Dear design office,

We build filling lines for paint and coatings plants, and want our own palletizing robot to sell with them: a four-axis arm on a riser, with a vacuum gripper that takes four lidded pails at once. We plan on 400 a year. Factory cost should stay under €40,000 without the control cabinet, which we supply.

The rating is 185 kg at the tool flange, gripper included, at 3.1 m from the waist axis. The three main axes must reach 140°/s and the flange 305°/s. The waist must turn 180° each way. Pails weigh up to 30 kg and arrive in a row, touching. Their lids are 305 mm across, with a flat 270 mm wide inside the rim. Lid heights differ by up to 10 mm within a row and 15 mm between rows. On the pallet, lids lie 0.5 to 2.0 m above the floor and 1.6 to 2.4 m from the waist axis. Pails must stay level and be set down within 3 mm.

The tool flange is ISO 9409-1-125-6-M10. The plant gives 400 V three-phase and air at 6 bar. The floor plate must fit in 1.2 m square, and our riggers' crane lifts 1.5 t at a time.

The halls are dusty, and paint drips. A power cut must drop neither arm nor pails. If the control fails at full speed, the waist must still be stopped just past its range. A worn cable to the wrist must be changeable on site without dismantling the joints.

We have a machine shop and work with a jobbing foundry. We cannot grind gear teeth, and our boring head stops at 100 mm.

Regards,
Head of product, filling lines

---

## What the pallet asks of the arm

The cups' lips hang 506 mm below the wrist pivot, so lids at 0.5 to 2.0 m put that pivot 1.01 to 2.51 m above the floor. The middle is 1.76 m. A 1,200 mm riser and a 630 mm shoulder height put the shoulder at 1.83 m. Without the riser, the highest far lid would be 2.57 m from the shoulder line, and the arms span only 2.50 m.

Arms of 1,220 and 1,300 mm, opened to 165°, span 2,498 mm. With 390 mm from waist to shoulder and 255 mm from wrist to flange, the reach is 3,143 mm.

## Keeping drives off the arm

| Choice | Alternative | Why it loses |
|---|---|---|
| Forearm driven from the shoulder by crank and rod | Motor and reducer at the elbow | 121 kg there adds 121 × 9.81 × 1.22 = 1,450 N·m at the shoulder |
| Wrist levelled by two rods | Fifth driven axis | Another motor, reducer and amplifier, against the cost aim |
| Aluminium forearm, about 50 kg | Same casting in iron | About 80 kg more, or 960 N·m at the shoulder |
| Sliding waist stop | Fixed peg | Dog and buffer meet 53 mm apart at 326 mm radius, so travel ends near ±171° |

## Three parallelograms that never go flat

A linkage loses its lever as it folds, so each loop is square near mid-travel.

- **Drive loop.** Its pins lie 575 mm back and 30 mm up. The lever is 178 mm at both limits, 21° and 165° between the arms.
- **Levelling loops.** Their short sides are 560 mm long and rise at 30°. The lower rod's lever is least, 154 mm, with the lower arm 44° back.

At 1.5 g down and 1 g sideways, with the load's centre about 0.6 m below the wrist, the levelling moment from the load is about 1,800 N·m. That puts 12 kN in the lower rod. The forearm drive's peak puts 15,000 / 0.178 = 84 kN in the drive rod.

Every pivot has opposed tapered rollers, preloaded by a peeled shim, because play here becomes placing error. Lip seals keep paint and dust out.

## Torque, axis by axis

| Axis | Need | Drive, rated / peak |
|---|---|---|
| Waist | About 2,980 kg·m² loaded; 12,000 / 2,980 = 4 rad/s², full speed in 0.6 s | 4,900 / 12,000 N·m |
| Lower arm | About 5,200 N·m static, arm level, from estimated masses | 5,900 / 15,000 N·m |
| Forearm | (185 + 60) × 9.81 × 1.30 = 3,100 N·m, plus its own weight | 5,900 / 15,000 N·m |
| Flange | About 22 kg·m² with four pails; 470 / 22 = 21 rad/s² | 470 / 1,200 N·m |

The main axes share one 5.5 kW, 40 N·m motor, and both arm axes share one 165:1 reducer. This gives lots of 1,200 and 800 a year and serves the cost aim. At 140°/s the arm motors turn at 23.3 × 165 = 3,850 rpm, under their 4,000. Their brakes hold 70 × 165 = 11,550 N·m.

The waist and flange reducers are hollow for cables, so their motors stand beside them and drive through spur gears. The gears run at 13 and 16 m/s and need ground flanks, so they are bought as matched pairs.

## Stopping a runaway waist

The loaded arm at full speed carries ½ × 2,980 × 2.44² = 8.9 kJ. A buffer with 20 mm of stroke would pass on 445 kN. Instead, a dog under the turret pushes a sliding peg to 64 mm off centre, at 182°. The peg then stretches the two legs of a frame of annealed stainless steel, which is renewed afterwards.

A motor still driving at its peak adds 115 × 145 / 0.319 = 52 kN. Legs of 10 × 15 mm draw at about 135 kN and would need 8,900 / (135 − 52) = 107 mm, where there are 68. The frame is therefore 22 mm thick, as wider legs would run into the cage's screws. It draws at 135 × 22 / 15 = 198 kN and stops the arm in 8,900 / (198 − 52) = 61 mm. The motor's rotor and the gears spin with about 1.4 kJ more, though, and that takes 10,300 / (198 − 52) = 71 mm. The frame must draw harder, and the peg grow with it.

The steel hardens as it draws, so 198 kN is only the average, and the pull ends about a quarter higher, near 248 kN. The dog pushes the peg 22 mm above its foot. A 40 mm peg would bend at 870 MPa, and quenched and tempered 42CrMo4 of this size yields at 650. The peg is therefore 46 mm thick: 248,000 × 22 / 9,560 = 571 MPa. The dog shears at 248,000 / (56 × 50) = 89 MPa, and the frame's ears press on the cage at 248,000 / (2 × 21 × 22) = 268 MPa. Each of the cage's eight M12 screws carries 31 kN of the 60 or so that would shear it. The resulting 79 kN·m twists the riser's 8 mm walls at only 11.9 MPa. The waist reducer's main bearings take about the same 248 kN sideways, which its maker must confirm.

The arm axes land on urethane buffers 0.3° past their range.

## Four lids that are never quite level

The heads stand at the pails' own 305 mm pitch. Each 245 mm cup gives 14 mm before its disc lands, and the whole beam floats 20 mm on four sprung posts.

A push on an outer cup, 457 mm off centre, tries to jam the posts. The liners' centres are therefore 92 mm apart in each bush, so the beam slides while friction stays below 0.10. PTFE liners run at 0.03 to 0.20, so they may not; if they stick, the bushes must be longer.

At 0.7 bar below atmosphere, a 200 mm circle alone holds 2.2 kN. A 30 kg pail at 2.5 g needs 0.74 kN.

## Pieces for 400 a year

This volume pays for patterns and core boxes but not for die casting.

| Pieces | Material | Process and what it asks |
|---|---|---|
| Turret, lower arm, crank, drive rod, motor plates | Ductile iron | Sand cast; 1.5° draft, 3 mm stock on faces |
| Base | Cast iron | Sand cast, open below for its core |
| Forearm, levelling rods, elbow link, wrist housing | Aluminium A356, aged to T6 by the foundry | Sand cast; windows support the forearm's long core |
| Riser | S235 | Cut plate, welded, then faced |
| Pins, stubs, elbow shaft | 42CrMo4 | Turned |
| Sleeves, tubes, tool flange, rod caps | C45 | Turned |
| Flat covers, cable brackets | S235 | Laser cut, some folded |
| Gripper beam | 5052 sheet, 5 mm | Laser cut, folded |
| Adapter, lid, head discs | 6061-T6 | Cut or turned, then drilled |
| Cups | NBR | Moulded |

Seats over 100 mm are beyond the boring head, so they are contour milled and gauged. That costs time at every reducer.

Motors, reducers, gears, bearings, seals, ejectors and the rotary union are bought.

## Cables through turning joints

The trunk runs up the waist axis and twists between saddles 540 mm apart, about 340°/m each way. The motor cores lie loose there. Wrist cables follow the lower rod, pass through the hollow elbow shaft and run inside the forearm. They part at plugs no more than 18 mm across, which pass the 30.5 mm port and the 45 mm liner. A rotary union at the flange spares the tool lines the flange's twist.

The air hose twists by up to 380°/m at the elbow, where the usual hose bears 250°/m. It feeds the ejectors, so only a hose warranted for 380°/m is bought.

## Building and servicing

1. The base, waist reducer and turret are built on trestles.
2. The lower arm and crank go between the cheeks, and their reducers slide in from outside.
3. The forearm, wrist and levelling rods follow, each pivot shimmed to its gauge.
4. The harnesses are clamped at mid-travel.
5. The arm is lifted by four M24 eyes onto the riser, and the gripper is added.

Grease nipples serve the pivots and gear rooms. Gauge holes reset the encoders.

## Check against the brief

| Target | Verdict |
|---|---|
| 185 kg with gripper | Not met yet: one static estimate is within the ratings, a harsher one is not without the balancer; to be tested with it |
| 3.1 m reach | Met: 3,143 mm |
| 140°/s and 305°/s | Geared for it: 3,850 rpm at most, of 4,000. Lifting then takes 5,200 × 2.44 = 12.7 kW, so the 5.5 kW motors' short-time curve must be checked |
| Waist ±180° | Met; stop at 182° |
| Pallet heights and radii | Met: farthest point 1.94 m from the shoulder, of 2.50 m |
| Four 30 kg pails, touching, 305 mm lids | Met: 305 mm pitch; with the 47 kg gripper, 167 kg |
| 270 mm flat on the lid | Met: the flattened lip spreads to 260 mm at most |
| Lid heights, 10 and 15 mm | Travel suffices, 14 and 20 mm; free sliding to be tested |
| Pails level | By the loops' geometry, but not yet by their tolerances: 1 mm between a rod's length and its arm's tilts the pails by up to 1 / 154 rad = 0.37°, so limits must be set for both |
| Within 3 mm | To be tested |
| Floor plate within 1.2 m | Met: 1,080 mm |
| 1.5 t crane | To be tested by weighing: arm estimated at 1,330 kg without the balancer; riser at most 530 kg, lifted separately |
| ISO flange | Met: six M10 on 125 mm, 80 mm pilot |
| 400 V, 6 bar | Met: 400 V motors, ejectors fed at 6 bar |
| Power cut | Brakes hold the arm, and the vacuum valve sucks at rest; to be tested, also with the compressor stopped: if the check valves alone let a pail go, the heads need a vacuum reserve |
| Runaway | Not met yet: by the sums above, at full load and speed with its motor still driving, the waist uses up the frame's 68 mm near 193° and the peg hits the cage. To be tested with a stronger frame and peg; its reducer's bearings are to be confirmed |
| Wrist cable change | Met from the lower rod to the wrist, by a separate harness; the trunk before it to be tested |
| Dust and drips | To be tested |
| 400 a year | Served by sand castings and repeated drives |
| €40,000 | Not costed; served by shared drives, passive levelling and the welded riser. Quotes for castings and bought parts, balancer included, are still to be added up |

Three weak spots and one trade-off remain:

- With 185 kg on top of the gripper, a harsher estimate gives 8,600 N·m at the lower arm and 6,190 N·m at the forearm. Both exceed the 5,900 N·m rating, and the first also exceeds the reducer's 7,000 N·m. Counting the gripper in the 185 kg takes off about 560 and 600 N·m, which brings only the forearm within its rating, and by just 5%, to be confirmed with weighed parts. The lower arm needs a spring balancer of 8,600 − 560 − 0.9 × 5,900 = 2,730 N·m, to keep a tenth of the rating in hand. It adds cost and weight, and room must be made for it behind the arm, where the waist motor and cable mast stand. Its spring, anchorages and place are still to be worked out. The model that follows doesn't have it yet, and that holds up its release.
- The forearm's nose has little fatigue margin: the upper rod bends its 30 mm lugs sideways, to an estimated 51 MPa against a limit of about 60. A break there drops the load. Lugs 35 mm thick would see 51 × (30 / 35)² = 37 MPa, only 6% under the 60 / 1.5 = 40 allowed, so the estimate must first be confirmed by a full stress calculation. The run of the wrist's harness must also be worked out anew with them. The model still has the thinner lugs, and they too hold up its release.
- The waist stop lacks 3 mm of stretch. The model has no stronger frame and peg yet, so it can't be released.
- The waist stop works once per stretch frame.

design.py (build123d, millimetres) builds the pieces and their assembly, and ends with product, the parts list, where each made piece names the folder of its shop programs. Its other words: bodies: what moves as one, the first standing still; joins: how the copies of a body hold; joints: a tree, each at 0 in the pose drawn; stops: copies that meet at the end of a range; loops: pins that close a linkage; couples: gears, screws, belts and cables; followers: pushed along until they touch; springs: their two ends; order: each copy with the way it comes from, and how far; show: about six seconds of the product at work; stands: false if it is held, hung or bolted down; mounted: what a wall, door or bench holds; pushed: stays until it is moved on; yearly: how many are made in a year; spec: the ratings, loads, sizes and flows of such a product; drives: what moves each axis; tools: tool points with their payload; unit: two parts of one bought reducer or screw; harnesses: wires and cables with their ends, holds and runs, cut to length; tolerances: datums, sizes and fits that matter, by piece. Part 1 of 6:

FILE: design.py
"""Four-axis palletizing robot, 185 kg at 3.1 m, on a riser, with a vacuum gripper for four pails."""

import math
from functools import cache

from build123d import *


# Each link has its own frame: X forward, Y to the robot's left, Z up.
J1, J2, J3, J4 = -50, 31, -16, 50

# Skeleton
RISER_H, SHOULDER_H, SHOULDER_X = 1200, 630, 390
ARM_L, FOREARM_L = 1220, 1300
CRANK_X, CRANK_Z = -575, 30  # drive rod's pins, on the crank and on the forearm's tail
LEVEL_X, LEVEL_Z = 485, 280  # short sides of the levelling loops
FLANGE_X, FLANGE_Z = 255, -180

# Foundry and fits
DRAFT, STOCK, LEAD = 1.5, 3, 0.8
PILOT_PLAY = 0.03  # off each spigot; the seats are H7
DOWEL_D, DOWEL_L, DOWEL_GRIP = 10, 24, 0.02  # a dowel clocks each reducer, half in each side
# Its half in the reducer is a diamond, which gives 0.1 each way along the radius and leaves the centring to the pilot
DIAMOND_PLAY, DIAMOND_LAND, DIAMOND_W, DOWEL_POSITION = 0.04, 2, 7, 0.1
DIAMOND_L, DIAMOND_SHANK = 28, 14.5  # pressed home to its hole's floor, so that the round shank ends at the face
GAUGE_D, GAUGE_DEPTH = 8, 8  # a reamed hole on each side of each axis: the mastering gauge enters both at zero
CUP_GRIP = 0.04  # off the seat of each bearing cup, about P7
PITCH = {3: 0.5, 4: 0.7, 5: 0.8, 6: 1, 8: 1.25, 10: 1.5, 12: 1.75, 16: 2, 20: 2.5, 24: 3}
TAP_DRILL = {3: 2.5, 4: 3.3, 5: 4.2, 6: 5, 8: 6.8, 10: 8.5, 12: 10.2, 16: 14, 20: 17.5, 24: 21}
CLEAR = {3: 3.4, 4: 4.5, 5: 5.5, 6: 6.6, 8: 9, 10: 11, 12: 13.5, 16: 17.5, 20: 22}
THICK_WASHERS = {12: (13, 30, 6), 16: (17, 40, 6)}  # DIN 7349

# Riser
RISER_TOP, RISER_TOP_T, RISER_TOP_R, RISER_NECK, RISER_LEAN, RISER_T = 740, 40, 50, 650, 0.1, 8
RISER_FOOT, RISER_FOOT_T, ANCHOR_SPAN = 1080, 25, 980
RISER_FOOT_R, RISER_WINDOW, ANCHOR_HOLE = 40, 700, 26
RISER_HOLE, RISER_SEAT_W, RISER_FACING = 540, 630, 2  # the base's seat is faced after welding

# Base
BASE_W, BASE_FOOT_T, BASE_BODY_H, BASE_H, BASE_WALL = 610, 32, 128, 160, 14
BOX_X, BOX_W, BOX_H = -500, 300, 170  # connector box
BASE_BOLTS = [(sx * a, sy * b) for sx in (1, -1) for sy in (1, -1) for a, b in ((270, 210), (210, 270))]
PANEL_Z, PANEL_T = 88, 6
PANEL_SCREWS = [(u, v) for u in (-134, 0, 134) for v in (-68, 68)]
# Two locating pins: one enters a reamed hole, the other a slot that points at it
BASE_DOWELS, BASE_DOWEL_D, BASE_DOWEL_H, BASE_DOWEL_SHANK, BASE_SLOT = [(222, 222), (-222, -222)], 20, 15, (12, 18), (26, 8)
# Threads for four DIN 580 M24 eyes, 1800 kg each. The arm is slung from a spreader, folded to J2 = -44 and J3 = -25
LIFTING_EYES, LIFTING_SIZE, LIFTING_H = [(x * 262, y * 262) for x in (1, -1) for y in (1, -1)], 24, 40

# Waist stop: a dog under the turret carries a peg along its cage, until the peg's foot meets the end of a stretch link, at 182 degrees each way.
# In a runaway it draws the link's two legs out by 61, at 198 kN on average: that takes the 8.9 kJ of the loaded arm at full speed, and the push of a motor still driving. The link is then renewed
STOP_R, DOG_R, DOG_L, DOG_W, DOG_H, PEG_TRAVEL, STRETCH = 319, 326, 56, 50, 22, 64, 68
CAGE_Z, CAGE_W, CAGE_L, CAGE_H = 163, 130, 320, 35
CAGE_SCREWS = [Pos(x, y) for x in (-53, 53) for y in (-135, -45, 45, 135)]
PEG_D, PEG_FOOT_W, PEG_FOOT_H, PEG_H = 46, 60, 24.7, 56
PEG_GROOVE_D, PEG_BUFFER_Z, PEG_BUFFER_BORE, PEG_BUFFER_D, PEG_BUFFER_H = 44, 37, 43, 56, 16  # the buffer is stretched over the peg's head into a groove
STRETCH_T, STRETCH_LEG, STRETCH_WINDOW = 22, 10, (PEG_FOOT_W + 1, CAGE_L + 1)
PEG_FOOT_L = STRETCH_WINDOW[1] - 2 * PEG_TRAVEL

# Waist drive; heights from the shoulder line
WAIST_SOLE, WAIST_FACE, TURRET_FLANGE_TOP, DECK = -476, -365, -337, -225
WAIST_CARRIER_D, WAIST_CARRIER_PCD, WAIST_CARRIER_N = 400, 330, 12
WAIST_CASE_D, WAIST_SPIGOT_D, WAIST_CASE_PCD = 490, 420, 456
TURRET_BOLT_ANGLES = (-90, *range(-30, 31, 10), *range(150, 201, 10))
STOP_PCD, STOP_ANGLES = 524, (-90, *range(150, 211, 15))  # threads for a stop that narrows the range
WAIST_MODULE, WAIST_PINION_Z, WAIST_GEAR_Z = 3, 24, 96
WAIST_MOTOR_R, WAIST_MOTOR_ANGLE = WAIST_MODULE * (WAIST_PINION_Z + WAIST_GEAR_Z) / 2, -120
WAIST_GEAR_AT, WAIST_GEAR_W, WAIST_GEAR_PCD = -304, 34, 160
WAIST_TUBE_D, WAIST_TUBE_PCD = 100, 120
WAIST_SPIGOT_H, WAIST_GAUGE_ANGLE = 18, 135  # the spigot finds its seat before the gear's bearing and the seal do

# Shoulder drives; widths from the arm's plane
CHEEK_IN, CHEEK_OUT, CHEEK_D, CHEEK_BORE = 165, 255, 490, 428
PLATE_T, PLATE_PCD, PLATE_N, PLATE_SPIGOT_D = 28, 458, 12, CHEEK_BORE - 2 * PILOT_PLAY
HUB_FACE, HUB_D, ARM_SPIGOT_D = 145, 424, 365
HUB_SEAT = ((ARM_SPIGOT_D, 27),)
ARM_CASE_D, ARM_CASE_PCD, ARM_CASE_N = 420, 394, 16
ARM_CARRIER_D, ARM_CARRIER_FACE, ARM_CARRIER_PCD, ARM_CARRIER_N = 330, 232, 292, 20
GAUGE_ANGLE, GAUGE_FLAT, GAUGE_FLAT_W = 135, 238, 27  # flats on the cheeks, for the zero marks

# Lower arm's stops: its lugs land flat on buffers, just past the ends of its range
J2_REAR, J2_FRONT, OVERRUN, PAD_H = -44, 100, 0.3, 20
REAR_PAD = (141, -112, 40)  # the middle of its face, on the turret
CHIN_PADS, CHIN_R, CHIN_TILT = (-86, -12), 262, 22

# The crank lands on two buffers of the turret, and the forearm on three of the lower arm, each before anything else meets
J3_DOWN, J3_UP, FOLDED, STRETCHED = -126, 10, 21, 165  # the last two are angles between the arms
STOP_POST_AT, STOP_POST_H, CRANK_STOP_R, CRANK_STOP_Y = (-60, 100), 58, 248, 119

# Servo motors: flange square, pilot, bolt circle, screw, shaft, shaft length, body length, key width, key height
MAIN_MOTOR = dict(square=174, pilot=114.3, pcd=200, screw=12, shaft=35, reach=79, long=265, key=10, key_h=8, key_l=50)
WRIST_MOTOR = dict(square=130, pilot=110, pcd=145, screw=8, shaft=24, reach=50, long=160, key=8, key_h=7, key_l=32)

# Pivots. A seat lists (diameter, depth) from its face: for the cups, for the seal, and the shoulder that keeps the seal in.
# The grease goes in beside the seal, through the rollers, and out by a relief valve on the far side
POST_FACE, LINK_FRONT_FACE, HORN_FACE, LEVER_T = 300, 232, 160, 50
EYE_D, EYE_W, EYE_GAP = 96, 66, 3
EYE_SEAT, ROD_CAP_PCD, ROD_CAP_SPIGOT = ((62 - CUP_GRIP, 52), (55, 64), (46, EYE_W)), 76, 15
PIN_FOOT_D, PIN_FOOT_H, PIN_WEB, PIN_WASHER_SEAT = 76, 10, 18, 42  # a rod pin's foot stands on the floor of its seat
PIN_SEAT, PIN_BACK = ((PIN_FOOT_D, PIN_FOOT_H),), PIN_FOOT_H + PIN_WEB
PIN_DOWEL, PIN_DOWEL_D, PIN_DOWEL_L = Pos(30, 0, -PIN_FOOT_H), 8, 16
# Tapered roller bearings, ISO 355: bore, outside, width, width of the cup
TAPERS = {"Rod": (35, 62, 18, 14), "Fork": (50, 80, 20, 15.5), "Wrist": (60, 95, 23, 17.5), "Elbow": (80, 125, 29, 22)}
# The cage stands proud of a cone's small end, so what bears on that end is a nose: its diameter and its length
NOSES = {"Rod": (41, 4), "Fork": (57, 4), "Wrist": (67, 4), "Elbow": (89, 6)}
# Each pair is gauged, and a laminated shim is peeled to give it 0.02 to 0.05 of preload: bore, outside, and the mean thickness
SHIMS, SHIM = {"Rod": (55, 61.5), "Fork": (72, 79.5), "Wrist": (60.2, NOSES["Wrist"][0]), "Elbow": (80.2, NOSES["Elbow"][0])}, 1
FORK_IN, FORK_OUT, FORK_EAR, FORK_D, FORK_BORE, FORK_PCD = 5, 175, 42, 126, 60, 96
DRIVE_EYE_IN, DRIVE_EYE_W, DRIVE_SEAT, DRIVE_COVER_PCD = 53, 64, ((80 - CUP_GRIP, 49), (72, 62), (64, 64)), 102
ELBOW_RIGHT, ELBOW_LEFT, ELBOW_GAP, ELBOW_HUB, ELBOW_SEAL, ELBOW_SHOULDER = 188, 168, 93, 88, 98, 130
ELBOW_D, ELBOW_BOSS_D, ELBOW_CAP_D, ELBOW_CAP_PCD = 80, 166, 158, 143
LINK_IN, LINK_FLOOR, LINK_OUT, LINK_FRONT_OUT = 172, 260, 325, 317
LINK_SEAT, LINK_RING_PCD = ((125 - CUP_GRIP, 67), (118, 74), (115, LINK_FLOOR - LINK_IN)), 143
LINK_CONE, LINK_SPACING = 215, 2 * NOSES["Elbow"][1]  # the inner cone's small end, and the room for both cages
LINK_RING_GAP = 0.3  # under the ring's flange, so that its spigot clamps the cups
LINK_RIM, LINK_COVER_SCREWS = 18, [(way * x, z) for x, z in ((66, -66), (103, 45), (59, 129)) for way in (-1, 1)]
WRIST_LUG_IN, WRIST_LUG, WRIST_GAP, WRIST_OUT = 36, 72, 77, 162
WRIST_SEAT, STUB_SEAT, STUB_PCD = ((95 - CUP_GRIP, 50), (85, 80), (80, 86)), ((60, 10),), 36
WRIST_BOSS_D, WRIST_CAP_D, WRIST_CAP_PCD = 148, 144, 122

# Wrist drive; heights from the wrist pivot
WRIST_SOLE, WRIST_FACE, WRIST_DECK = -160, -88, -10
WRIST_CASE_D, WRIST_SPIGOT_D, WRIST_CASE_PCD = 222, 180, 202
WRIST_BOLT_ANGLES = tuple(range(-60, 241, 30))
WRIST_MODULE, WRIST_PINION_Z, WRIST_GEAR_Z = 2, 46, 84
WRIST_MOTOR_R = WRIST_MODULE * (WRIST_PINION_Z + WRIST_GEAR_Z) / 2
WRIST_GEAR_AT, WRIST_GEAR_W, WRIST_GEAR_PCD = -60, 22, 96
WRIST_TUBE_D, WRIST_TUBE_PCD, WRIST_TUBE_L, WRIST_SPIGOT_H = 50, 65, 153, 13
UNION_Z, UNION_TOP, UNION_FOOT, UNION_DOG = -3.5, 3, -94, (8, 4)  # rotary union; a notch in the tube drives its rotor
UNION_PCD, UNION_ANGLES = 84, (-35, 145)
TOOL_PCD, TOOL_PILOT, TOOL_FLANGE_D = 125, 80, 160  # ISO 9409-1-125-6-M10

# Cable way
CLAMP_SPAN, CLAMP_H, CLAMP_L = 40, 44, 30  # DIN 3015 block clamps
TRUNK_SPAN, TRUNK_H, NUT_PLATE_T = 52, 58, 8
CABLE_Y = POST_FACE + EYE_GAP + EYE_W + CLAMP_H / 2
TRUNK_D, JACKETED_D = 28, 32  # the motors' cores are loose in the base and the waist, and jacketed from the mast on
FOOT_SCREWS = [(100, -16), (100, 16)]  # of the tongue under the base's roof, and of the mast on the deck
CLAMP_BORES = {"Deck clamp": 23, "Arm clamp": 16, "Motor clamp": 17, "Guide clamp": 13, "Tool clamp": 15, "Lead clamp": 6}
NUT_CLAMP_BORES = {"Inner clamp": CLAMP_BORES["Arm clamp"], "Bracket clamp": CLAMP_BORES["Motor clamp"]}  # screwed shut from behind the wall that carries them
ROD_CLAMPS = (300, 610, 920)
POST_STUDS = [(-75, -10), (-75, -130)]
ARM_PADS = [(186, -15, 890, 1), (186, 80, 890, 1), (-66, 5, 915, -1)]  # x, y, z, way

# Gripper; heights from the tool face
ADAPTER_L, ADAPTER_W, ADAPTER_R, ADAPTER_T = 420, 330, 12, 20
POST_SPAN_X, POST_SPAN_Y, POST_D, FLOAT = 350, 140, 25, 20
LID_L, LID_W, LID_R, LID_T, LID_Z = 1170, 330, 8, 10, -118
BEAM_L, BEAM_W, BEAM_H = 1320, 320, 168
BEAM_T, BEAM_BEND = 5, 7.5  # under 90 MPa with 35 kg on each head, lifted at 1.5 g with 1 g sideways
HEAD_PITCH, HEAD_PCD, CUP_D, CUP_H = 305, 166, 245, 30
WINDOW_W, WINDOW_H, WINDOW_R, WINDOW_SILL = 150, 50, 8, 26
BAR_AT, BAR_W, BAR_H, BAR_SCREW_SPAN = (45, 305, 550), 20, 50, 150
SWITCH_AT, SUCTION_AT = (-54, -54), (-54, 0)
STAY_D, STAY_H = 20, 110


# ---------------------------------------------------------------- sketches and features
FLIP = Rot(180, 0, 0)


def side(y=0.0):
    """The sketch plane of a side view at that width: its x is X, its y is Z."""
    return Plane.XZ.offset(-y)


def facing(x, y, z, way):
    """A place on a side face; its z points out of the face, toward +Y or -Y."""
    return Plane((x, y, z), x_dir=(1, 0, 0), z_dir=(0, way, 0)).location


def fronting(x, y, z, way):
    """A place on a front or rear face; its z points toward +X or -X."""
    return Plane((x, y, z), x_dir=(0, way, 0), z_dir=(way, 0, 0)).location


def radial(x, y, z, r, angle):
    """A place on the rim of a boss that lies across the arm; the angle runs from forward over the top."""
    return Pos(x, y, z) * Rot(0, 90 - angle, 0) * Pos(0, 0, r)


def round_about(pcd, angles, z=0.0):
    """Places on a bolt circle, at the given angles, or so many evenly spaced and half a step off the axes."""
    if isinstance(angles, int):
        angles = [(k + 0.5) * 360 / angles for k in range(angles)]
    return [Rot(0, 0, a) * Pos(pcd / 2, 0, z) for a in angles]


def belt(*circles):
    """The outline that runs anticlockwise round circles (x, y, r); a negative radius is a hollow."""
    touch = []
    for (ax, ay, ar), (bx, by, br) in zip(circles, circles[1:] + circles[:1]):
        touch.append(math.atan2(by - ay, bx - ax) - math.acos((ar - br) / math.hypot(bx - ax, by - ay)))
    on = lambda c, a: Vector(c[0] + c[2] * math.cos(a), c[1] + c[2] * math.sin(a))
    edges = []
    for k, circle in enumerate(circles):
        sweep = (touch[k] - touch[k - 1]) % math.copysign(math.tau, circle[2])
        edges.append(Edge.make_three_point_arc(on(circle, touch[k - 1]), on(circle, touch[k - 1] + sweep / 2), on(circle, touch[k])))
        edges.append(Edge.make_line(on(circle, touch[k]), on(circles[(k + 1) % len(circles)], touch[k])))
    return Face(Wire(edges))


def rounded(*corners):
    """The outline through corners (x, y) or (x, y, radius)."""
    points, ends, edges = [Vector(c[0], c[1]) for c in corners], [], []
    for k, p in enumerate(points):
        u, v = (points[k - 1] - p).normalized(), (points[(k + 1) % len(points)] - p).normalized()
        r, half = corners[k][2] if len(corners[k]) > 2 else 0, math.radians(u.get_angle(v)) / 2
        ends.append((p + u * (r / math.tan(half)), p + (u + v).normalized() * (r / math.sin(half) - r), p + v * (r / math.tan(half))) if r else (p,))
    for k, end in enumerate(ends):
        if len(end) > 1:
            edges.append(Edge.make_three_point_arc(*end))
        edges.append(Edge.make_line(end[-1], ends[(k + 1) % len(ends)][0]))
    face = Face(Wire(edges))
    return face if face.normal_at().Z > 0 else -face


def oblong(x0, x1, y0, y1, r):
    return rounded((x0, y0, r), (x1, y0, r), (x1, y1, r), (x0, y1, r))


def half_section(*corners):
    """The sketch of a round piece: corners (radius, z) or (radius, z, fillet)."""
    return Plane.XZ * rounded(*corners)


def turned(*corners):
    return Solid.revolve(half_section(*corners), 360, Axis.Z)


def drafted(face, height, edge=0.0, draft=DRAFT):
    """A sketch raised along Z with draft, its far edge rounded."""
    way, inset = math.copysign(1, height), abs(height) * math.tan(math.radians(draft))
    sides, rim = [], []
    for line in face.edges():
        left = lambda t: Vector(0, 0, 1).cross(line.tangent_at(t))
        inward = inset if face.is_inside(line @ 0.5 + left(0.5) * 0.05) else -inset
        far = [line @ t + left(t) * inward + Vector(0, 0, height) for t in (0, 0.5, 1)]
        if line.geom_type == GeomType.LINE:
            rim.append(Edge.make_line(far[0], far[2]))
            sides.append(Face(Wire.make_polygon([line @ 0, line @ 1, far[2], far[0]])))
        else:
            rim.append(Edge.make_three_point_arc(*far))
            about = Axis(line.arc_center, (line @ 0 - line.arc_center).cross(line.tangent_at(0)))
            sides.append(Face.revolve(Edge.make_line(line @ 0, far[0]), math.degrees(line.length / line.radius), about))
    solid = Solid(Shell([face, *sides, Face(Wire(rim))])).fix()
    return solid.fillet(edge, solid.faces().sort_by(Axis((0, 0, 0), (0, 0, way)))[-1].edges()) if edge else solid


def slab(face, y0, y1, parting, edge):
    """A side outline from y0 to y1, drafted both ways from the parting."""
    return side(parting) * drafted(face, parting - y0, edge).fuse(drafted(face, parting - y1, edge))


def recess(face, y, floor, edge):
    """A cast pocket that opens on the side face at y."""
    return side(y) * drafted(face, y - floor, edge, 4)


def boss(x, z, d, y0, y1, parting, edge=4):
    """A round boss across the arm, drafted both ways from the parting."""
    lean = math.tan(math.radians(DRAFT))
    waist = [(d / 2, parting)] if y0 < parting < y1 else []
    return facing(x, 0, z, 1) * turned((0, y0), (d / 2 - lean * abs(parting - y0), y0, edge), *waist, (d / 2 - lean * abs(y1 - parting), y1, edge), (0, y1))


def pad(d, height, draft=10):
    """A small cast pad under a place, with its machining stock."""
    return turned((0, -height), (d / 2 + height * math.tan(math.radians(draft)), -height), (d / 2, STOCK), (0, STOCK))


def even(rows, count):
    """Rows at even steps, on curves that pass through the given ones and never overshoot them."""
    steps = [b[0] - a[0] for a, b in zip(rows, rows[1:])]
    rates = [[(v - u) / h for u, v in zip(a, b)] for a, b, h in zip(rows, rows[1:], steps)]
    slopes = [rates[0], *([2 * p * q / (p + q) if p * q > 0 else 0 for p, q in zip(a, b)] for a, b in zip(rates, rates[1:])), rates[-1]]
    out = []
    for i in range(count):
        s, k = i * sum(steps) / (count - 1), 0
        while k < len(steps) - 1 and s > steps[k]:
            s, k = s - steps[k], k + 1
        t, h = s / steps[k], steps[k]
        out.append([(1 + 2 * t) * (1 - t) ** 2 * a + t * (1 - t) ** 2 * h * p + t * t * (3 - 2 * t) * b + t * t * (t - 1) * h * q
                    for a, b, p, q in zip(rows[k], rows[k + 1], slopes[k], slopes[k + 1])])
    return out


def flowing(rows, along, parting=None, wall=0.0, count=30, span=None):
    """A smooth limb through rows (station, a0, a1, b0, b1, corner radius): a is X and b is Y along Z, a is Y and b is Z along X.
    It is drafted both ways from a = parting. With a wall it is the room inside, over the span of stations."""
    rows, sections = even(rows, count), []
    for k, (at, a0, a1, b0, b1, r) in enumerate(rows):
        if span and not span[0] <= at <= span[1]:
            continue
        near, far = rows[max(k - 1, 0)], rows[min(k + 1, count - 1)]
        inset = [wall * math.hypot(1, (far[i] - near[i]) / (far[0] - near[0])) for i in range(1, 5)]
        a0, a1, b0, b1, r = a0 + inset[0], a1 - inset[1], b0 + inset[2], b1 - inset[3], max(r - wall, 6)
        if parting is None:
            face = oblong(a0, a1, b0, b1, r)
        else:
            low, high = (math.tan(math.radians(DRAFT)) * abs(a - parting) for a in (a0, a1))
            face = rounded((a0, b0 + low, r), (parting, b0), (a1, b0 + high, r), (a1, b1 - high, r), (parting, b1), (a0, b1 - low, r))
        sections.append((Plane.XY if along == "Z" else Plane.YZ).offset(at) * face.outer_wire())
    return Solid.make_loft(sections)


def skim(d, height=2 * STOCK + 2):
    """What facing takes off above a place."""
    return Solid.make_cylinder(d / 2, height)


def seat(steps, lead=LEAD):
    """A stepped bore under a place, with a lead-in at its mouth."""
    corners, top = [(0, 0), (steps[0][0] / 2 + lead, 0)], lead
    for d, depth in steps:
        corners += [(d / 2, -top), (d / 2, -depth)]
        top = depth
    return turned(*corners, (0, -top))


def motor_seat(motor):
    """A motor's pilot bore, with a step for its O-ring."""
    return (round(motor["pilot"] + 3.1, 1), 2.6), (motor["pilot"], 8)


def tapped(size, depth):
    """A blind tapped hole under a place; the drill runs three pitches further."""
    r, floor = TAP_DRILL[size] / 2, depth + 3 * PITCH[size]
    return turned((0, 0), (size / 2, 0), (size / 2, -depth), (r, -depth), (r, -floor), (0, -floor - r * math.tan(math.radians(20))))


def drilled(d, depth, above=0.0):
    return Solid.make_cylinder(d / 2, depth + above, Plane.XY.offset(-depth))


def pointed(d, depth, above=0.0):
    """A blind hole under a place; it ends in the drill's point."""
    return turned((0, above), (d / 2, above), (d / 2, -depth), (0, -depth - 0.3 * d))


def dowel_hole(tight, d=DOWEL_D, long=DOWEL_L):
    return pointed(d - DOWEL_GRIP * tight, long / 2 + 2)


def gauge_hole():
    return pointed(GAUGE_D, GAUGE_DEPTH, 2)


def grease_way(depth):
    """The thread of a nipple or a relief valve, and the drilling from it to a bearing's room."""
    return turned((0, 1), (3, 1), (3, -9), (TAP_DRILL[6] / 2, -9), (TAP_DRILL[6] / 2, -depth), (0, -depth))


def counterbored(size, depth, head_d, head_depth):
    return turned((0, 0), (head_d / 2, 0), (head_d / 2, -head_depth), (CLEAR[size] / 2, -head_depth), (CLEAR[size] / 2, -depth), (0, -depth))


def cut(tool, places, on=Location()):
    """Takes the tool out of the piece in hand at each place."""
    add([on * place * tool for place in (places if isinstance(places, list) else [places])], mode=Mode.SUBTRACT)


def clamp_holes(z=0.0, span=CLAMP_SPAN):
    return [Pos(0, way * span / 2, z) for way in (-1, 1)]


# ---------------------------------------------------------------- base
BASE_SEAT = ((WAIST_CARRIER_D, BASE_H - SHOULDER_H - WAIST_SOLE),)
BASE_ROOF = 124
PANEL = fronting(BOX_X, 0, PANEL_Z, -1)
CAGE = Pos(-STOP_R, 0, CAGE_Z)
BASE_CLAMP, BASE_TONGUE = Pos(-225, -70, BASE_BODY_H - BASE_WALL) * FLIP, Pos(0, 0, BASE_ROOF - STOCK) * FLIP  # the trunk hangs under the roof
BASE_EARTH = fronting(-402, 30, 138, -1)
BASE_PINS = [Pos(*at) * Rot(180, 0, -45) for at in BASE_DOWELS]
ROOF_THREADS = [BASE_CLAMP * at for at in clamp_holes(span=TRUNK_SPAN)] + [BASE_TONGUE * Pos(*at) for at in FOOT_SCREWS]
BASE_DOWEL, BASE_GAUGE = Pos(WAIST_CARRIER_PCD / 2, 0, SHOULDER_H + WAIST_SOLE), Rot(0, 0, WAIST_GAUGE_ANGLE) * Pos(STOP_PCD / 2, 0, 133)


def octagon(across, corner, r):
    a, b = across / 2, across / 2 - corner
    return rounded(*[(x, y, r) for x, y in ((a, -b), (a, b), (b, a), (-b, a), (-a, b), (-a, -b), (-b, -a), (b, -a))])


@cache
def base_body():
    sole = Pos(0, 0, -STOCK)
    with BuildPart() as part:
        add(sole * drafted(oblong(-BASE_W / 2, BASE_W / 2, -BASE_W / 2, BASE_W / 2, 60), BASE_FOOT_T + 2 * STOCK, 5))
        add(sole * drafted(octagon(BASE_W + 4, 180, 30), BASE_BODY_H + STOCK, 14))
        revolve(half_section((0, 100), (290, 100), (284, BASE_BODY_H + 2), (232, 148, 20), (224, BASE_H + STOCK), (0, BASE_H + STOCK)), Axis.Z)
        add(sole * drafted(oblong(BOX_X - 5.8, -386, -BOX_W / 2 - 4, BOX_W / 2 + 4, 8), BOX_H + STOCK, 4))
        add(sole * drafted(oblong(-400, -246, -CAGE_L / 2 - 8, CAGE_L / 2 + 8, 10), CAGE_Z + 2 * STOCK))
        add([Pos(*at, LIFTING_H) * pad(54, 8) for at in LIFTING_EYES])
    return part.solid()


@cache
def base_hollow():
    """Open below and to the rear"""
    with BuildPart() as part:
        add(Pos(0, 0, -20) * drafted(octagon(BASE_W - 2 * BASE_WALL, 171, 20), BASE_BODY_H - BASE_WALL + 20, 8))
        add(turned((0, 100), (205, 100), (203, BASE_ROOF - STOCK, 5), (0, BASE_ROOF - STOCK)))
        extrude(Plane.YZ.offset(BOX_X - 20) * oblong(-122, 122, PANEL_Z - 57, PANEL_Z + 57, 10), amount=50)
        extrude(Plane.YZ.offset(BOX_X + 22) * oblong(-138, 138, 12, BOX_H - 12, 10), amount=208)
        extrude(Pos(0, 0, 126) * oblong(BASE_EARTH.position.X, -260, -160, 160, 10), amount=40, mode=Mode.SUBTRACT)  # the roof is thick under the cage
    return part.solid()


def make_base():
    with BuildPart() as part:
        add(base_body())
        add(base_hollow(), mode=Mode.SUBTRACT)
        cut(drilled(150, 80, 20), Pos(0, 0, BASE_H))
        split(bisect_by=Plane.XY)
        split(bisect_by=Plane.YZ.offset(BOX_X))
        cut(skim(470), Pos(0, 0, BASE_H))
        cut(seat(BASE_SEAT), Pos(0, 0, BASE_H))
        cut(skim(40), [Pos(x, y, BASE_FOOT_T) for x, y in BASE_BOLTS])
        cut(drilled(CLEAR[20], BASE_FOOT_T), [Pos(x, y, BASE_FOOT_T) for x, y in BASE_BOLTS])
        cut(drilled(28, 8), round_about(WAIST_CARRIER_PCD, WAIST_CARRIER_N, BASE_ROOF))
        cut(drilled(CLEAR[16], 40), round_about(WAIST_CARRIER_PCD, WAIST_CARRIER_N, BASE_H))
        cut(pointed(BASE_DOWEL_D, BASE_DOWEL_H + 3), BASE_PINS[0])
        extrude(BASE_PINS[1] * centred(BASE_SLOT[0], BASE_DOWEL_D, BASE_SLOT[1]), amount=-BASE_DOWEL_H - 2, mode=Mode.SUBTRACT)
        cut(skim(60), [Pos(*at, LIFTING_H) for at in LIFTING_EYES])
        cut(drilled(LIFTING_SIZE, LIFTING_H), [Pos(*at, LIFTING_H) for at in LIFTING_EYES])
        cut(dowel_hole(True), BASE_DOWEL)
        cut(skim(24, 14), BASE_GAUGE)
        cut(gauge_hole(), BASE_GAUGE)
        extrude(CAGE * centred(CAGE_W + 10, CAGE_L + 30, 12), amount=2 * STOCK, mode=Mode.SUBTRACT)
        cut(tapped(12, 23), CAGE_SCREWS, CAGE)
        cut(tapped(6, 14), ROOF_THREADS)
        cut(tapped(6, 12), BASE_EARTH)
        cut(tapped(6, 12), [Pos(*at) for at in PANEL_SCREWS], PANEL)
    return part.part


# ---------------------------------------------------------------- turret
POST_X = SHOULDER_X - LEVEL_X
WAIST_MOTOR = Rot(0, 0, WAIST_MOTOR_ANGLE) * Pos(WAIST_MOTOR_R, 0, DECK)
TURRET_SEAT, GEAR_BEARING_AT, GEAR_BEARING_SEAT = ((WAIST_SPIGOT_D, WAIST_SPIGOT_H + 1),), -264, ((150, 16), (140, 19), (120, 31), (106, 39))
TURRET_GREASE, TURRET_PLUG = (-108, 66), (-108, 10)
DECK_CLAMP, DECK_PAD, DECK_PAD_D = Pos(45, 100, DECK) * Rot(0, 0, 130), Pos(-12, 20, DECK), 256  # the pad keeps the cutter clear of the rear buffer's block
STOP_LUG = Pos(DOG_R, 0, -407)
CHIN = Pos(SHOULDER_X, 0, 0) * Rot(0, 90 - CHIN_TILT, 0) * Pos(CHIN_R, 0, -PAD_H)
PAD_SEATS = [CHIN * Pos(0, y) for y in CHIN_PADS] + [Pos(*REAR_PAD) * Pos(0, 0, -PAD_H)]
CRANK_PAD_SEATS = [Pos(*STOP_POST_AT, DECK + STOP_POST_H), fronting(SHOULDER_X - PAD_H, CRANK_STOP_Y, -CRANK_STOP_R, 1)]
TURRET_DOWEL, TURRET_GAUGE = Rot(0, 0, 90) * Pos(WAIST_CASE_PCD / 2, 0, WAIST_FACE), Rot(0, 0, WAIST_GAUGE_ANGLE) * Pos(STOP_PCD / 2, 0, WAIST_FACE) * FLIP
CHEEK_GAUGES = [radial(SHOULDER_X, way * (CHEEK_IN + 15), 0, GAUGE_FLAT, GAUGE_ANGLE) for way in (1, -1)]
POST_PIN = facing(POST_X, POST_FACE, LEVEL_Z, 1)
CHEEK_CLAMP = facing(105, -CHEEK_OUT, -190, -1)
# width, then the belly's heel, chin and brow (x, z) in the side view
BELLY = [(0, 300, -361, 548, -338, 628, -130), (110, 300, -361, 546, -336, 627, -130), (180, 270, -358, 536, -308, 618, -120),
         (225, 220, -354, 516, -270, 606, -110), (247, 176, -350, 493, -233, 594, -101)]
POST_ROWS = [(-345, -150, -28, 160, 236, 16), (-250, -142, -28, 186, 258, 16), (-120, -132, -24, 226, 288, 14), (0, -128, -8, 248, 296, 12),
             (95, -136, 55, 252, 296, 12), (190, -150, 5, 252, 296, 12), (LEVEL_Z, -152, -38, 253, 296, 12)]
STRUT_ROWS = [(-40, 255, 293, 20, 150, 11), (50, 246, 291, 16, 128, 12), (130, 214, 268, 4, 112, 13), (215, 182, 244, -5, 122, 13)]


def belly_outline(y, heel_x, heel_z, chin_x, chin_z, brow_x, brow_z):
    return side(y) * rounded((40, -348, 4), (heel_x, heel_z, 300), (chin_x, chin_z, 60), (brow_x, brow_z, 60), (570, 85, 20), (80, 85, 16), (42, -215, 100))


@cache
def turret_body():
    with BuildPart() as part:
        loft([belly_outline(-row[0], *row[1:]) for row in BELLY[:0:-1]] + [belly_outline(*row) for row in BELLY])
        # the trough in which the arm's and the crank's hubs turn
        extrude(side(CHEEK_IN + 6) * rounded((20, -340), (290, -340, 100), (490, -312, 40), (532, -280, 12), (700, -280), (700, 200), (20, 200)), amount=2 * CHEEK_IN + 12, mode=Mode.SUBTRACT)
        for way in (1, -1):
            add(recess(rounded((62, -330, 14), (230, -300, 14), (230, 66, 14), (96, 66, 14)), way * (CHEEK_IN - 4), way * 226, 8), mode=Mode.SUBTRACT)
            add(facing(SHOULDER_X, 0, 0, way) * turned((0, CHEEK_IN), (CHEEK_D / 2 + 3, CHEEK_IN, 8), (CHEEK_D / 2, CHEEK_OUT + STOCK), (0, CHEEK_OUT + STOCK)))
            flat = Pos(SHOULDER_X, 0) * Rot(0, 0, GAUGE_ANGLE) * oblong(GAUGE_FLAT - 1, GAUGE_FLAT + 30, -80, 80, 4)
            add(side(way * (CHEEK_IN - 1)) * drafted(flat, -way * (GAUGE_FLAT_W + 1), draft=3.5), mode=Mode.SUBTRACT)
        # flange and gear dome
        revolve(half_section((0, WAIST_FACE - STOCK), (281, WAIST_FACE - STOCK), (280, TURRET_FLANGE_TOP + 2, 4), (202, TURRET_FLANGE_TOP + 4, 8),
                             (192, -240, 22), (160, -238, 6), (156, DECK - 2), (0, DECK - 2)), Axis.Z)
        add(DECK_PAD * pad(DECK_PAD_D, 5))
        add(WAIST_MOTOR * Pos(0, 0, -120) * drafted(oblong(-92, 92, -94, 94, 26), 120 + STOCK))
        add(STOP_LUG * Pos(0, 0, 62) * drafted(oblong(-38, 38, -85, 85, 14), -62, 8, 5))
        add(STOP_LUG * drafted(oblong(-DOG_L / 2, DOG_L / 2, -DOG_W / 2, DOG_W / 2, 5), -DOG_H))
        # post of the lower levelling rod
        add(flowing(POST_ROWS, "Z", count=18))
        add(flowing(STRUT_ROWS, "X", count=8))
        add(boss(POST_X, LEVEL_Z, 126, POST_FACE - LEVER_T, POST_FACE + STOCK, 275, 2))
        add([facing(x, POST_FACE, z, 1) * pad(36, 34) for x, z in POST_STUDS])
        add(CHEEK_CLAMP * pad(64, 12))
        # a rib across the trough carries the front buffers, and a block on the right cheek the rear one
        inner, outer = ((CHIN * Pos(u, 0)).position for u in (-34, 70))
        extrude(side(22) * rounded((330, -340), (outer.X - 10, outer.Z - 8), (outer.X, outer.Z), (inner.X, inner.Z, 5), (405, -236, 30)), amount=142)
        add([side() * drafted(rounded((386, -316, 8), (456, -307, 8), (433, -250, 8)), height, draft=-DRAFT) for height in (122, -24)], mode=Mode.SUBTRACT)
        x, y, z = PAD_SEATS[2].position
        extrude(Plane.YZ.offset(x) * rounded((-236, -130), (-165, -90, 30), (y + 32, z - 45, 8), (y + 32, z, 4), (-236, z)), amount=25, both=True)
        x, y, z = CRANK_PAD_SEATS[1].position  # a web under the crank's hub carries its lower buffer
        extrude(side(CHEEK_IN + 10) * rounded((x - 30, -340), (x, -336), (x, z + 27, 4), (x - 30, z + 27, 10)), amount=CHEEK_IN + 37 - y)
    return part.solid()


@cache
def turret_hollows():
    """Gear room and cheek bores, as cored"""
    with BuildPart() as room:
        revolve(half_section((0, -390), (206, -390), (206, -345), (182, -345, 4), (174, -256, 12), (92, -256, 4), (88, GEAR_BEARING_AT - STOCK),
                             (49, GEAR_BEARING_AT - STOCK), (49, DECK + 20), (0, DECK + 20)), Axis.Z)
        add(WAIST_MOTOR * turned((0, -104), (53, -104, 8), (53, 20), (0, 20)))
    return [room.solid(), *[facing(SHOULDER_X, way * CHEEK_OUT, 0, way) * drilled(CHEEK_BORE - 8, CHEEK_OUT - CHEEK_IN + 4, 20) for way in (1, -1)]]


def pin_seat(place, thick=LEVER_T):
    """Seat of an overhung rod pin, with its dowel, and the counterbore for its screw and thick washer from behind."""
    cut(skim(140), place)
    cut(seat(PIN_SEAT), place)
    cut(dowel_hole(True, PIN_DOWEL_D, PIN_DOWEL_L), place * PIN_DOWEL)
    cut(drilled(CLEAR[16], thick), place)
    cut(drilled(PIN_WASHER_SEAT, thick - PIN_BACK + 4), place * Pos(0, 0, -PIN_BACK))


def make_turret():
    with BuildPart() as part:
        add(turret_body())
        add(turret_hollows(), mode=Mode.SUBTRACT)
        cut(skim(566), Pos(0, 0, WAIST_FACE) * FLIP)
        cut(seat(TURRET_SEAT), Pos(0, 0, WAIST_FACE) * FLIP)
        cut(skim(190), Pos(0, 0, GEAR_BEARING_AT) * FLIP)
        cut(seat(GEAR_BEARING_SEAT), Pos(0, 0, GEAR_BEARING_AT) * FLIP)
        cut(skim(DECK_PAD_D + 6), DECK_PAD)
        extrude(WAIST_MOTOR * oblong(-95, 95, -95, 95, 20), amount=8, mode=Mode.SUBTRACT)
        cut(seat(motor_seat(MAIN_MOTOR)), WAIST_MOTOR)
        cut(tapped(12, 20), round_about(MAIN_MOTOR["pcd"], 4), WAIST_MOTOR)
        cut(skim(26, 30), round_about(WAIST_CASE_PCD, TURRET_BOLT_ANGLES, TURRET_FLANGE_TOP))
        cut(drilled(CLEAR[16], 30), round_about(WAIST_CASE_PCD, TURRET_BOLT_ANGLES, TURRET_FLANGE_TOP))
        cut(skim(12, 34), round_about(STOP_PCD, STOP_ANGLES, WAIST_FACE))
        cut(dowel_hole(True), TURRET_DOWEL * FLIP)
        cut(drilled(GAUGE_D, 34), TURRET_GAUGE)
        cut(gauge_hole(), CHEEK_GAUGES)
        cut(drilled(6, 36), [Pos(*TURRET_GREASE, DECK)])
        cut(drilled(8, 36), [Pos(*TURRET_PLUG, DECK)])
        cut(tapped(6, 14), [Pos(*at, DECK) for at in FOOT_SCREWS] + [DECK_CLAMP * at for at in clamp_holes()])
        cut(tapped(12, 20), Pos(*STOP_POST_AT, DECK))
        for way in (1, -1):
            cheek = facing(SHOULDER_X, way * CHEEK_OUT, 0, way)
            cut(skim(CHEEK_D + 4, 30), cheek)
            cut(seat(((CHEEK_BORE, CHEEK_OUT - CHEEK_IN),)), cheek)
            cut(tapped(12, 26), round_about(PLATE_PCD, PLATE_N), cheek)
        pin_seat(POST_PIN)
        studs = [facing(x, POST_FACE, z, 1) for x, z in POST_STUDS]
        cut(skim(50, 12), studs)
        cut(tapped(10, 18), studs + PAD_SEATS + CRANK_PAD_SEATS[1:])
        cut(skim(70), CHEEK_CLAMP)
        cut(tapped(6, 14), clamp_holes(), CHEEK_CLAMP)
    return part.part


PLATE_SEAT, PLATE_BACK, PLATE_PORT_R = ((MAIN_MOTOR["pilot"], 6), (72, 15), (62, 23)), -31, 112
PLATE_FLOOR = ARM_CARRIER_FACE - CHEEK_OUT
PLATE_RECESS, PLATE_DOWEL = ((ARM_CARRIER_D, PLATE_FLOOR - PLATE_BACK),), Pos(ARM_CARRIER_PCD / 2, 0, PLATE_FLOOR)


@cache
def motor_plate_body():
    r = CHEEK_D / 2
    with BuildPart() as part:
        revolve(half_section((27, PLATE_FLOOR - STOCK), (160, PLATE_FLOOR - STOCK), (161, PLATE_BACK - STOCK), (CHEEK_BORE / 2 + 3, PLATE_BACK - STOCK), (CHEEK_BORE / 2 + 4, -STOCK, 3), (r, -STOCK),
                             (r - 1, PLATE_T, 3), (210, PLATE_T, 3), (207, 17, 3), (190, 17, 4), (182, STOCK, 4), (27, STOCK), (26, -STOCK)), Axis.Z)
        cut(drafted(oblong(-30, 30, -32, 32, 5), -9, draft=15), round_about(PLATE_PCD, (90, 270), PLATE_T + 1))  # notches in the rim
    return part.solid()


def make_motor_plate():
    with BuildPart() as part:
        add(motor_plate_body())
        split(bisect_by=Plane.XY.offset(PLATE_BACK))
        r = PLATE_SPIGOT_D / 2
        revolve(half_section((r - LEAD, PLATE_BACK), (260, PLATE_BACK), (260, 0), (r, 0), (r, PLATE_BACK + LEAD)), Axis.Z, mode=Mode.SUBTRACT)
        cut(seat(PLATE_RECESS), Pos(0, 0, PLATE_BACK) * Rot(180, 0, 0))
        cut(skim(340), Location())
        cut(seat(PLATE_SEAT), Location())
        cut(counterbored(12, PLATE_T, 20, 13), round_about(PLATE_PCD, PLATE_N, PLATE_T))
        cut(tapped(8, 14), round_about(PLATE_PCD, (0, 60, 120, 180, 240, 300), PLATE_T))  # for guards
        cut(drilled(CLEAR[16], 30), round_about(ARM_CARRIER_PCD, ARM_CARRIER_N))
        cut(dowel_hole(True), PLATE_DOWEL * FLIP)
        cut(drilled(12, 30), round_about(MAIN_MOTOR["pcd"], 4))
        cut(drilled(6, 30), Pos(PLATE_PORT_R, 0))
        cut(drilled(8, 30), Pos(-PLATE_PORT_R, 0))
    return part.part


# ---------------------------------------------------------------- lower arm
ARM_WALL = 11
# z, rear, front, right, left, corner
ARM_ROWS = [(0, -150, 188, -138, 46, 20), (150, -105, 196, -139, 48, 20), (280, -48, 188, -143, 55, 20), (380, -27, 183, -150, 60, 20), (560, -27, 182, -151, 60, 20),
            (770, -36, 180, -156, 64, 20), (870, -52, 178, -160, 122, 20), (960, -66, 174, -163, 163, 20), (1100, -76, 138, -165, 165, 20), (ARM_L, -78, 79, -165, 165, 20)]
ARM_WINDOWS = [(-34, 510, 70, 125, -1), (-34, 700, 70, 125, -1), (15, 1025, 56, 60, -1), (-30, 715, 70, 125, 1), (-42, 520, 70, 125, 1), (-42, 325, 70, 110, 1)]  # y, z, wide, long, face
ARM_CROTCH = 1098
ARM_HUB = facing(0, -HUB_FACE, 0, -1)
ARM_RAIL, ARM_RAIL_HOLES = fronting(-36, -45, 385, -1), (-70, 0, 70)
ARM_BOSS = fronting(-92, -118, 1106, -1)
HUB_DOWEL = Pos(ARM_CASE_PCD / 2, 0)
# by side; the drain lies behind the reducer, so that new grease from the motor plate pushes the old right through it
HUB_GAUGES = {way: radial(0, way * 135, 0, HUB_D / 2, GAUGE_ANGLE) for way in (-1, 1)}
HUB_DRAINS = {way: radial(0, way * 112, 0, HUB_D / 2, angle) for way, angle in ((-1, 180), (1, 0))}
ELBOW_NIPPLES = [radial(0, way * 120, ARM_L, ELBOW_BOSS_D / 2, 125) for way in (-1, 1)]
ELBOW_RELIEFS = [radial(0, y, ARM_L, ELBOW_BOSS_D / 2, 20) for y in (12 - ELBOW_RIGHT, ELBOW_LEFT - 12)]


def crowned(r, y0, y1, edge=0):
    """A barrel across the arm whose ends are drafted, for a mould that parts along its axis."""
    barrel, rise = turned((0, y0 - 20), (r, y0 - 20), (r, y1 + 20), (0, y1 + 20)), r * math.tan(math.radians(DRAFT))
    roof = rounded((-2 * r, y0 + rise), (0, y0 - rise), (2 * r, y0 + rise), (2 * r, y1 - rise), (0, y1 + rise), (-2 * r, y1 - rise))
    barrel = (barrel & Solid.extrude(side(-r - 1) * roof, (0, 2 * r + 2, 0))).solid()
    return barrel.fillet(edge, barrel.edges().filter_by(GeomType.ELLIPSE)) if edge else barrel


def fork_gap(grow=0.0):
    with BuildPart() as part:
        z = ARM_CROTCH - 1.2 * grow
        outline = rounded((-140, z - 80, 30), (-10, z, 60), (70, z, 60), (230, z - 135, 30), (230, ARM_L + 130, 30), (-140, ARM_L + 130, 30))
        extrude(side() * outline, amount=ELBOW_GAP + grow, both=True)
        fillet([edge for face in part.faces().filter_by(Plane.XZ) for edge in face.edges()], 10 + grow)
    return part.solid()


def stop_lug(pad_seat, angle, reach, back, y0, y1):
    """A lug whose sole lies on a buffer of the turret when the arm stands at the angle; its flanks are drafted from x = 0."""
    sole = [(Rot(0, -angle, 0) * Pos(-SHOULDER_X, 0, 0) * pad_seat * Pos(u, 0, PAD_H)).position for u in reach]
    tip = sole[1].X
    lean = abs(tip) * math.tan(math.radians(DRAFT))
    with BuildPart() as part:
        extrude(side(y1) * rounded((sole[0].X, sole[0].Z), (tip, sole[1].Z, 4), (*back[0], 10), *back[1:]), amount=y1 - y0)
        extrude(rounded((0, y0), (tip, y0 + lean), (tip, y1 - lean), (0, y1)), amount=400, mode=Mode.INTERSECT)
    return part.solid()


@cache
def lower_arm_body():
    with BuildPart() as part:
        add(flowing(ARM_ROWS, "Z", parting=0))
        add(facing(0, 0, 0, 1) * crowned(204, -132, 52, 16))
        add(facing(0, 0, 0, 1) * crowned(HUB_D / 2, -HUB_FACE - STOCK, -104))
        add(facing(0, 0, ARM_L, 1) * crowned(ELBOW_BOSS_D / 2, -ELBOW_RIGHT - STOCK, ELBOW_LEFT + STOCK))
        add(stop_lug(PAD_SEATS[2], J2_REAR - OVERRUN, (60, -30), [(-128, 282), (0, 286), (0, 150)], -124, -10))
        add(stop_lug(CHIN, J2_FRONT + OVERRUN, (-70, 30), [(228, 182), (170, 226), (0, 232), (0, 96)], -128, 36))
        add(ARM_RAIL * Pos(0, 0, -20) * drafted(oblong(-88, 88, -15, 15, 10), 20 + STOCK, draft=8))
        add([fronting(*at) * pad(52, 18) for at in ARM_PADS])
        add(ARM_BOSS * Pos(0, 0, -STOCK) * pad(22, 20, 5))
        add(Plane.YZ.offset(-68) * drafted(oblong(-116, -105, ARM_L - 8, ARM_L + 36, 4), -32, 2))  # zero mark
    return part.solid()

@cache
def lower_arm_hollows():
    with BuildPart() as room:
        add(flowing(ARM_ROWS, "Z", wall=ARM_WALL + 1, span=(200, 1140)))
        add(facing(0, 0, 0, 1) * turned((0, -91), (191, -91, 8), (191, 40, 8), (0, 40)))
        extrude(Plane.XY.offset(60) * oblong(-30, 166, -86, 32, 10), amount=190)
        extrude(side(-30) * rounded((-20, 216), (-118, 216, 6), (-138, 231, 6), (-115, 262, 8), (-20, 264)), amount=74)  # inside the rear lug
        add(fork_gap(ARM_WALL), mode=Mode.SUBTRACT)
        add(fork_gap())
        extrude(Plane.XY.offset(ARM_CROTCH - 60) * oblong(-30, 110, -62, 62, 40), amount=70)
        for y, z, wide, long, way in ARM_WINDOWS:
            with BuildSketch(Plane.YZ.offset(70)):
                with Locations((y, z)):
                    Ellipse(wide / 2, long / 2)
            extrude(amount=way * 165)
    return [room.solid(), ARM_HUB * turned((0, 30), (178, 30), (178, -41, 6), (0, -41))]


def elbow_seat(face):
    """The left one begins with a seat for the outer seal."""
    return [(130, 8)] * (face == ELBOW_LEFT) + [(125 - CUP_GRIP, face - ELBOW_SHOULDER), (115, face - ELBOW_SEAL), (104, face - ELBOW_GAP)]


def hub_face(way):
    """The face that a shoulder reducer's case is bolted to, and the holes in the hub's rim."""
    place = facing(0, way * HUB_FACE, 0, way)
    cut(skim(HUB_D + 8, 12), place)
    cut(seat(HUB_SEAT), place)
    cut(tapped(12, 24), round_about(ARM_CASE_PCD, ARM_CASE_N), place)
    cut(dowel_hole(True), place * HUB_DOWEL)
    cut(gauge_hole(), HUB_GAUGES[way])
    cut(drilled(TAP_DRILL[8], 40), HUB_DRAINS[way])
    cut(drilled(8, 14, 1), HUB_DRAINS[way])


def make_lower_arm():
    with BuildPart() as part:
        add(lower_arm_body())
        add(lower_arm_hollows(), mode=Mode.SUBTRACT)
        hub_face(-1)
        for face, way in ((ELBOW_RIGHT, -1), (ELBOW_LEFT, 1)):
            cut(skim(180), facing(0, way * face, ARM_L, way))
            cut(seat(elbow_seat(face)), facing(0, way * face, ARM_L, way))
        cut(tapped(5, 10), round_about(ELBOW_CAP_PCD, 4), facing(0, -ELBOW_RIGHT, ARM_L, -1))
        cut(grease_way(30), ELBOW_NIPPLES + ELBOW_RELIEFS)
        pads = [fronting(*at) for at in ARM_PADS]
        cut(skim(60), pads)
        cut(drilled(10, 34), pads)
        extrude(ARM_RAIL * oblong(-92, 92, -19, 19, 10), amount=12, mode=Mode.SUBTRACT)
        cut(drilled(8, 30), [Pos(u, 0) for u in ARM_RAIL_HOLES], ARM_RAIL)
        cut(tapped(8, 14), ARM_BOSS)
    return part.part


# ---------------------------------------------------------------- crank and drive rod
CRANK_PARTING = 104
CRANK_HUB = facing(0, HUB_FACE, 0, 1)
FORK = facing(CRANK_X, FORK_OUT, CRANK_Z, 1)
DRIVE_NIPPLES, DRIVE_RELIEFS = ([radial(0, y, z, 60.5, way * angle) for z, way in ((0, -1), (ARM_L, 1))] for y, angle in ((-19, 90), (26.5, 0)))


def land(pad_seat, long, high, y0, y1, parting, inward=0):
    """A cast lug whose sole lies flat on a buffer; the buffer's seat is given in the link's frame, as it stands when they meet. It widens toward its root."""
    at, out = (pad_seat * Pos(0, 0, PAD_H)).position, Plane(pad_seat).z_dir
    corners = [(-long / 2, 0), (long / 2 + inward, 0), (long / 2 + high / 3 + inward, high), (inward - long / 2 - high / 3, high)]
    return slab(rounded(*[(at.X + w * out.X - u * out.Z, at.Z + w * out.Z + u * out.X, 6) for u, w in corners]), y0, y1, parting, 3)


def fork_slot(*corners):
    return Solid.extrude(side(FORK_IN + FORK_EAR) * rounded(*corners), (0, FORK_OUT - FORK_IN - 2 * FORK_EAR, 0))


def fork_bores():
    cut(skim(FORK_D + 10), [FORK, facing(CRANK_X, FORK_IN, CRANK_Z, -1)])
    cut(seat(((FORK_BORE, FORK_OUT - FORK_IN),)), FORK)
    cut(tapped(6, 14), round_about(FORK_PCD, 4), FORK)


@cache
def crank_body():
    with BuildPart() as part:
        add(facing(0, 0, 0, 1) * turned((0, 64), (128, 64, 20), (165, 90, 20), (HUB_D / 2 - 1, 96, 5), (HUB_D / 2, CRANK_PARTING), (HUB_D / 2 - 1.2, HUB_FACE + STOCK), (0, HUB_FACE + STOCK)))
        add(slab(belt((-60, 0, 118), (-455, -2, 58)), 70, 128, CRANK_PARTING, 10))
        add(slab(belt((CRANK_X, CRANK_Z, 59), (-465, 0, 62)), FORK_IN + 3, FORK_OUT - 3, CRANK_PARTING, 12))
        add(boss(CRANK_X, CRANK_Z, FORK_D, FORK_IN - STOCK, FORK_OUT + STOCK, CRANK_PARTING, 2))
        upper, lower = (Rot(0, angle, 0) * Pos(-SHOULDER_X, 0, 0) * at for at, angle in zip(CRANK_PAD_SEATS, (J3_UP + OVERRUN, J3_DOWN - OVERRUN)))
        add([land(upper, 62, 24, 72, 126, CRANK_PARTING), land(lower, 56, 54, 97, 142, CRANK_PARTING, 30)])
        for y, floor in ((66, 90), (132, 110)):
            add(recess(belt((-262, -18, 44), (-365, -8, 34)), y, floor, 6), mode=Mode.SUBTRACT)
    return part.solid()


def crank_hollows():
    return [CRANK_HUB * turned((0, 10), (179, 10), (176, -41, 6), (110, -41, 10), (100, -62, 10), (0, -62)),
            fork_slot((-680, -100), (-510, -100), (-478, 0, 60), (-395, 66), (-395, 130), (-680, 130))]


def make_crank():
    with BuildPart() as part:
        add(crank_body())
        add(crank_hollows(), mode=Mode.SUBTRACT)
        hub_face(1)
        fork_bores()
    return part.part


@cache
def drive_rod_body():
    """Bowed to the rear, to pass the crank's hub at full reach and the elbow when folded. Y = 0 is its middle."""
    half, inner, outer = DRIVE_EYE_W / 2, 232, 78  # the centres of the bends
    with BuildPart() as part:
        add(slab(belt((0, 0, 56), (inner, 370, -300), (inner, ARM_L - 370, -300), (0, ARM_L, 56), (outer, ARM_L - 340, 300), (outer, 340, 300)), -half + 1, half - 1, 0, 7))
        for z in (0, ARM_L):
            add(boss(0, z, 122, -half - STOCK, half + STOCK, 0, 2))
        lower = [(-28, 133, 16), (inner, 370, -314), (inner - 330, 580, 16), (outer - 270, 580, 16), (outer, 340, 286), (-92, 99, 16)]
        for panel in (belt(*lower), belt(*[(x, ARM_L - z, r) for x, z, r in lower[::-1]])):
            for face in (1, -1):
                add(recess(panel, face * half, face * 8, 6), mode=Mode.SUBTRACT)
    return part.solid()


def make_drive_rod():
    with BuildPart() as part:
        add(drive_rod_body())
        for z in (0, ARM_L):
            eye = facing(0, DRIVE_EYE_W / 2, z, 1)
            cut(skim(130), [eye, facing(0, -DRIVE_EYE_W / 2, z, -1)])
            cut(seat(DRIVE_SEAT), eye)
            cut(tapped(5, 12), round_about(DRIVE_COVER_PCD, 4), eye)
        cut(grease_way(28), DRIVE_NIPPLES + DRIVE_RELIEFS)
    return part.part
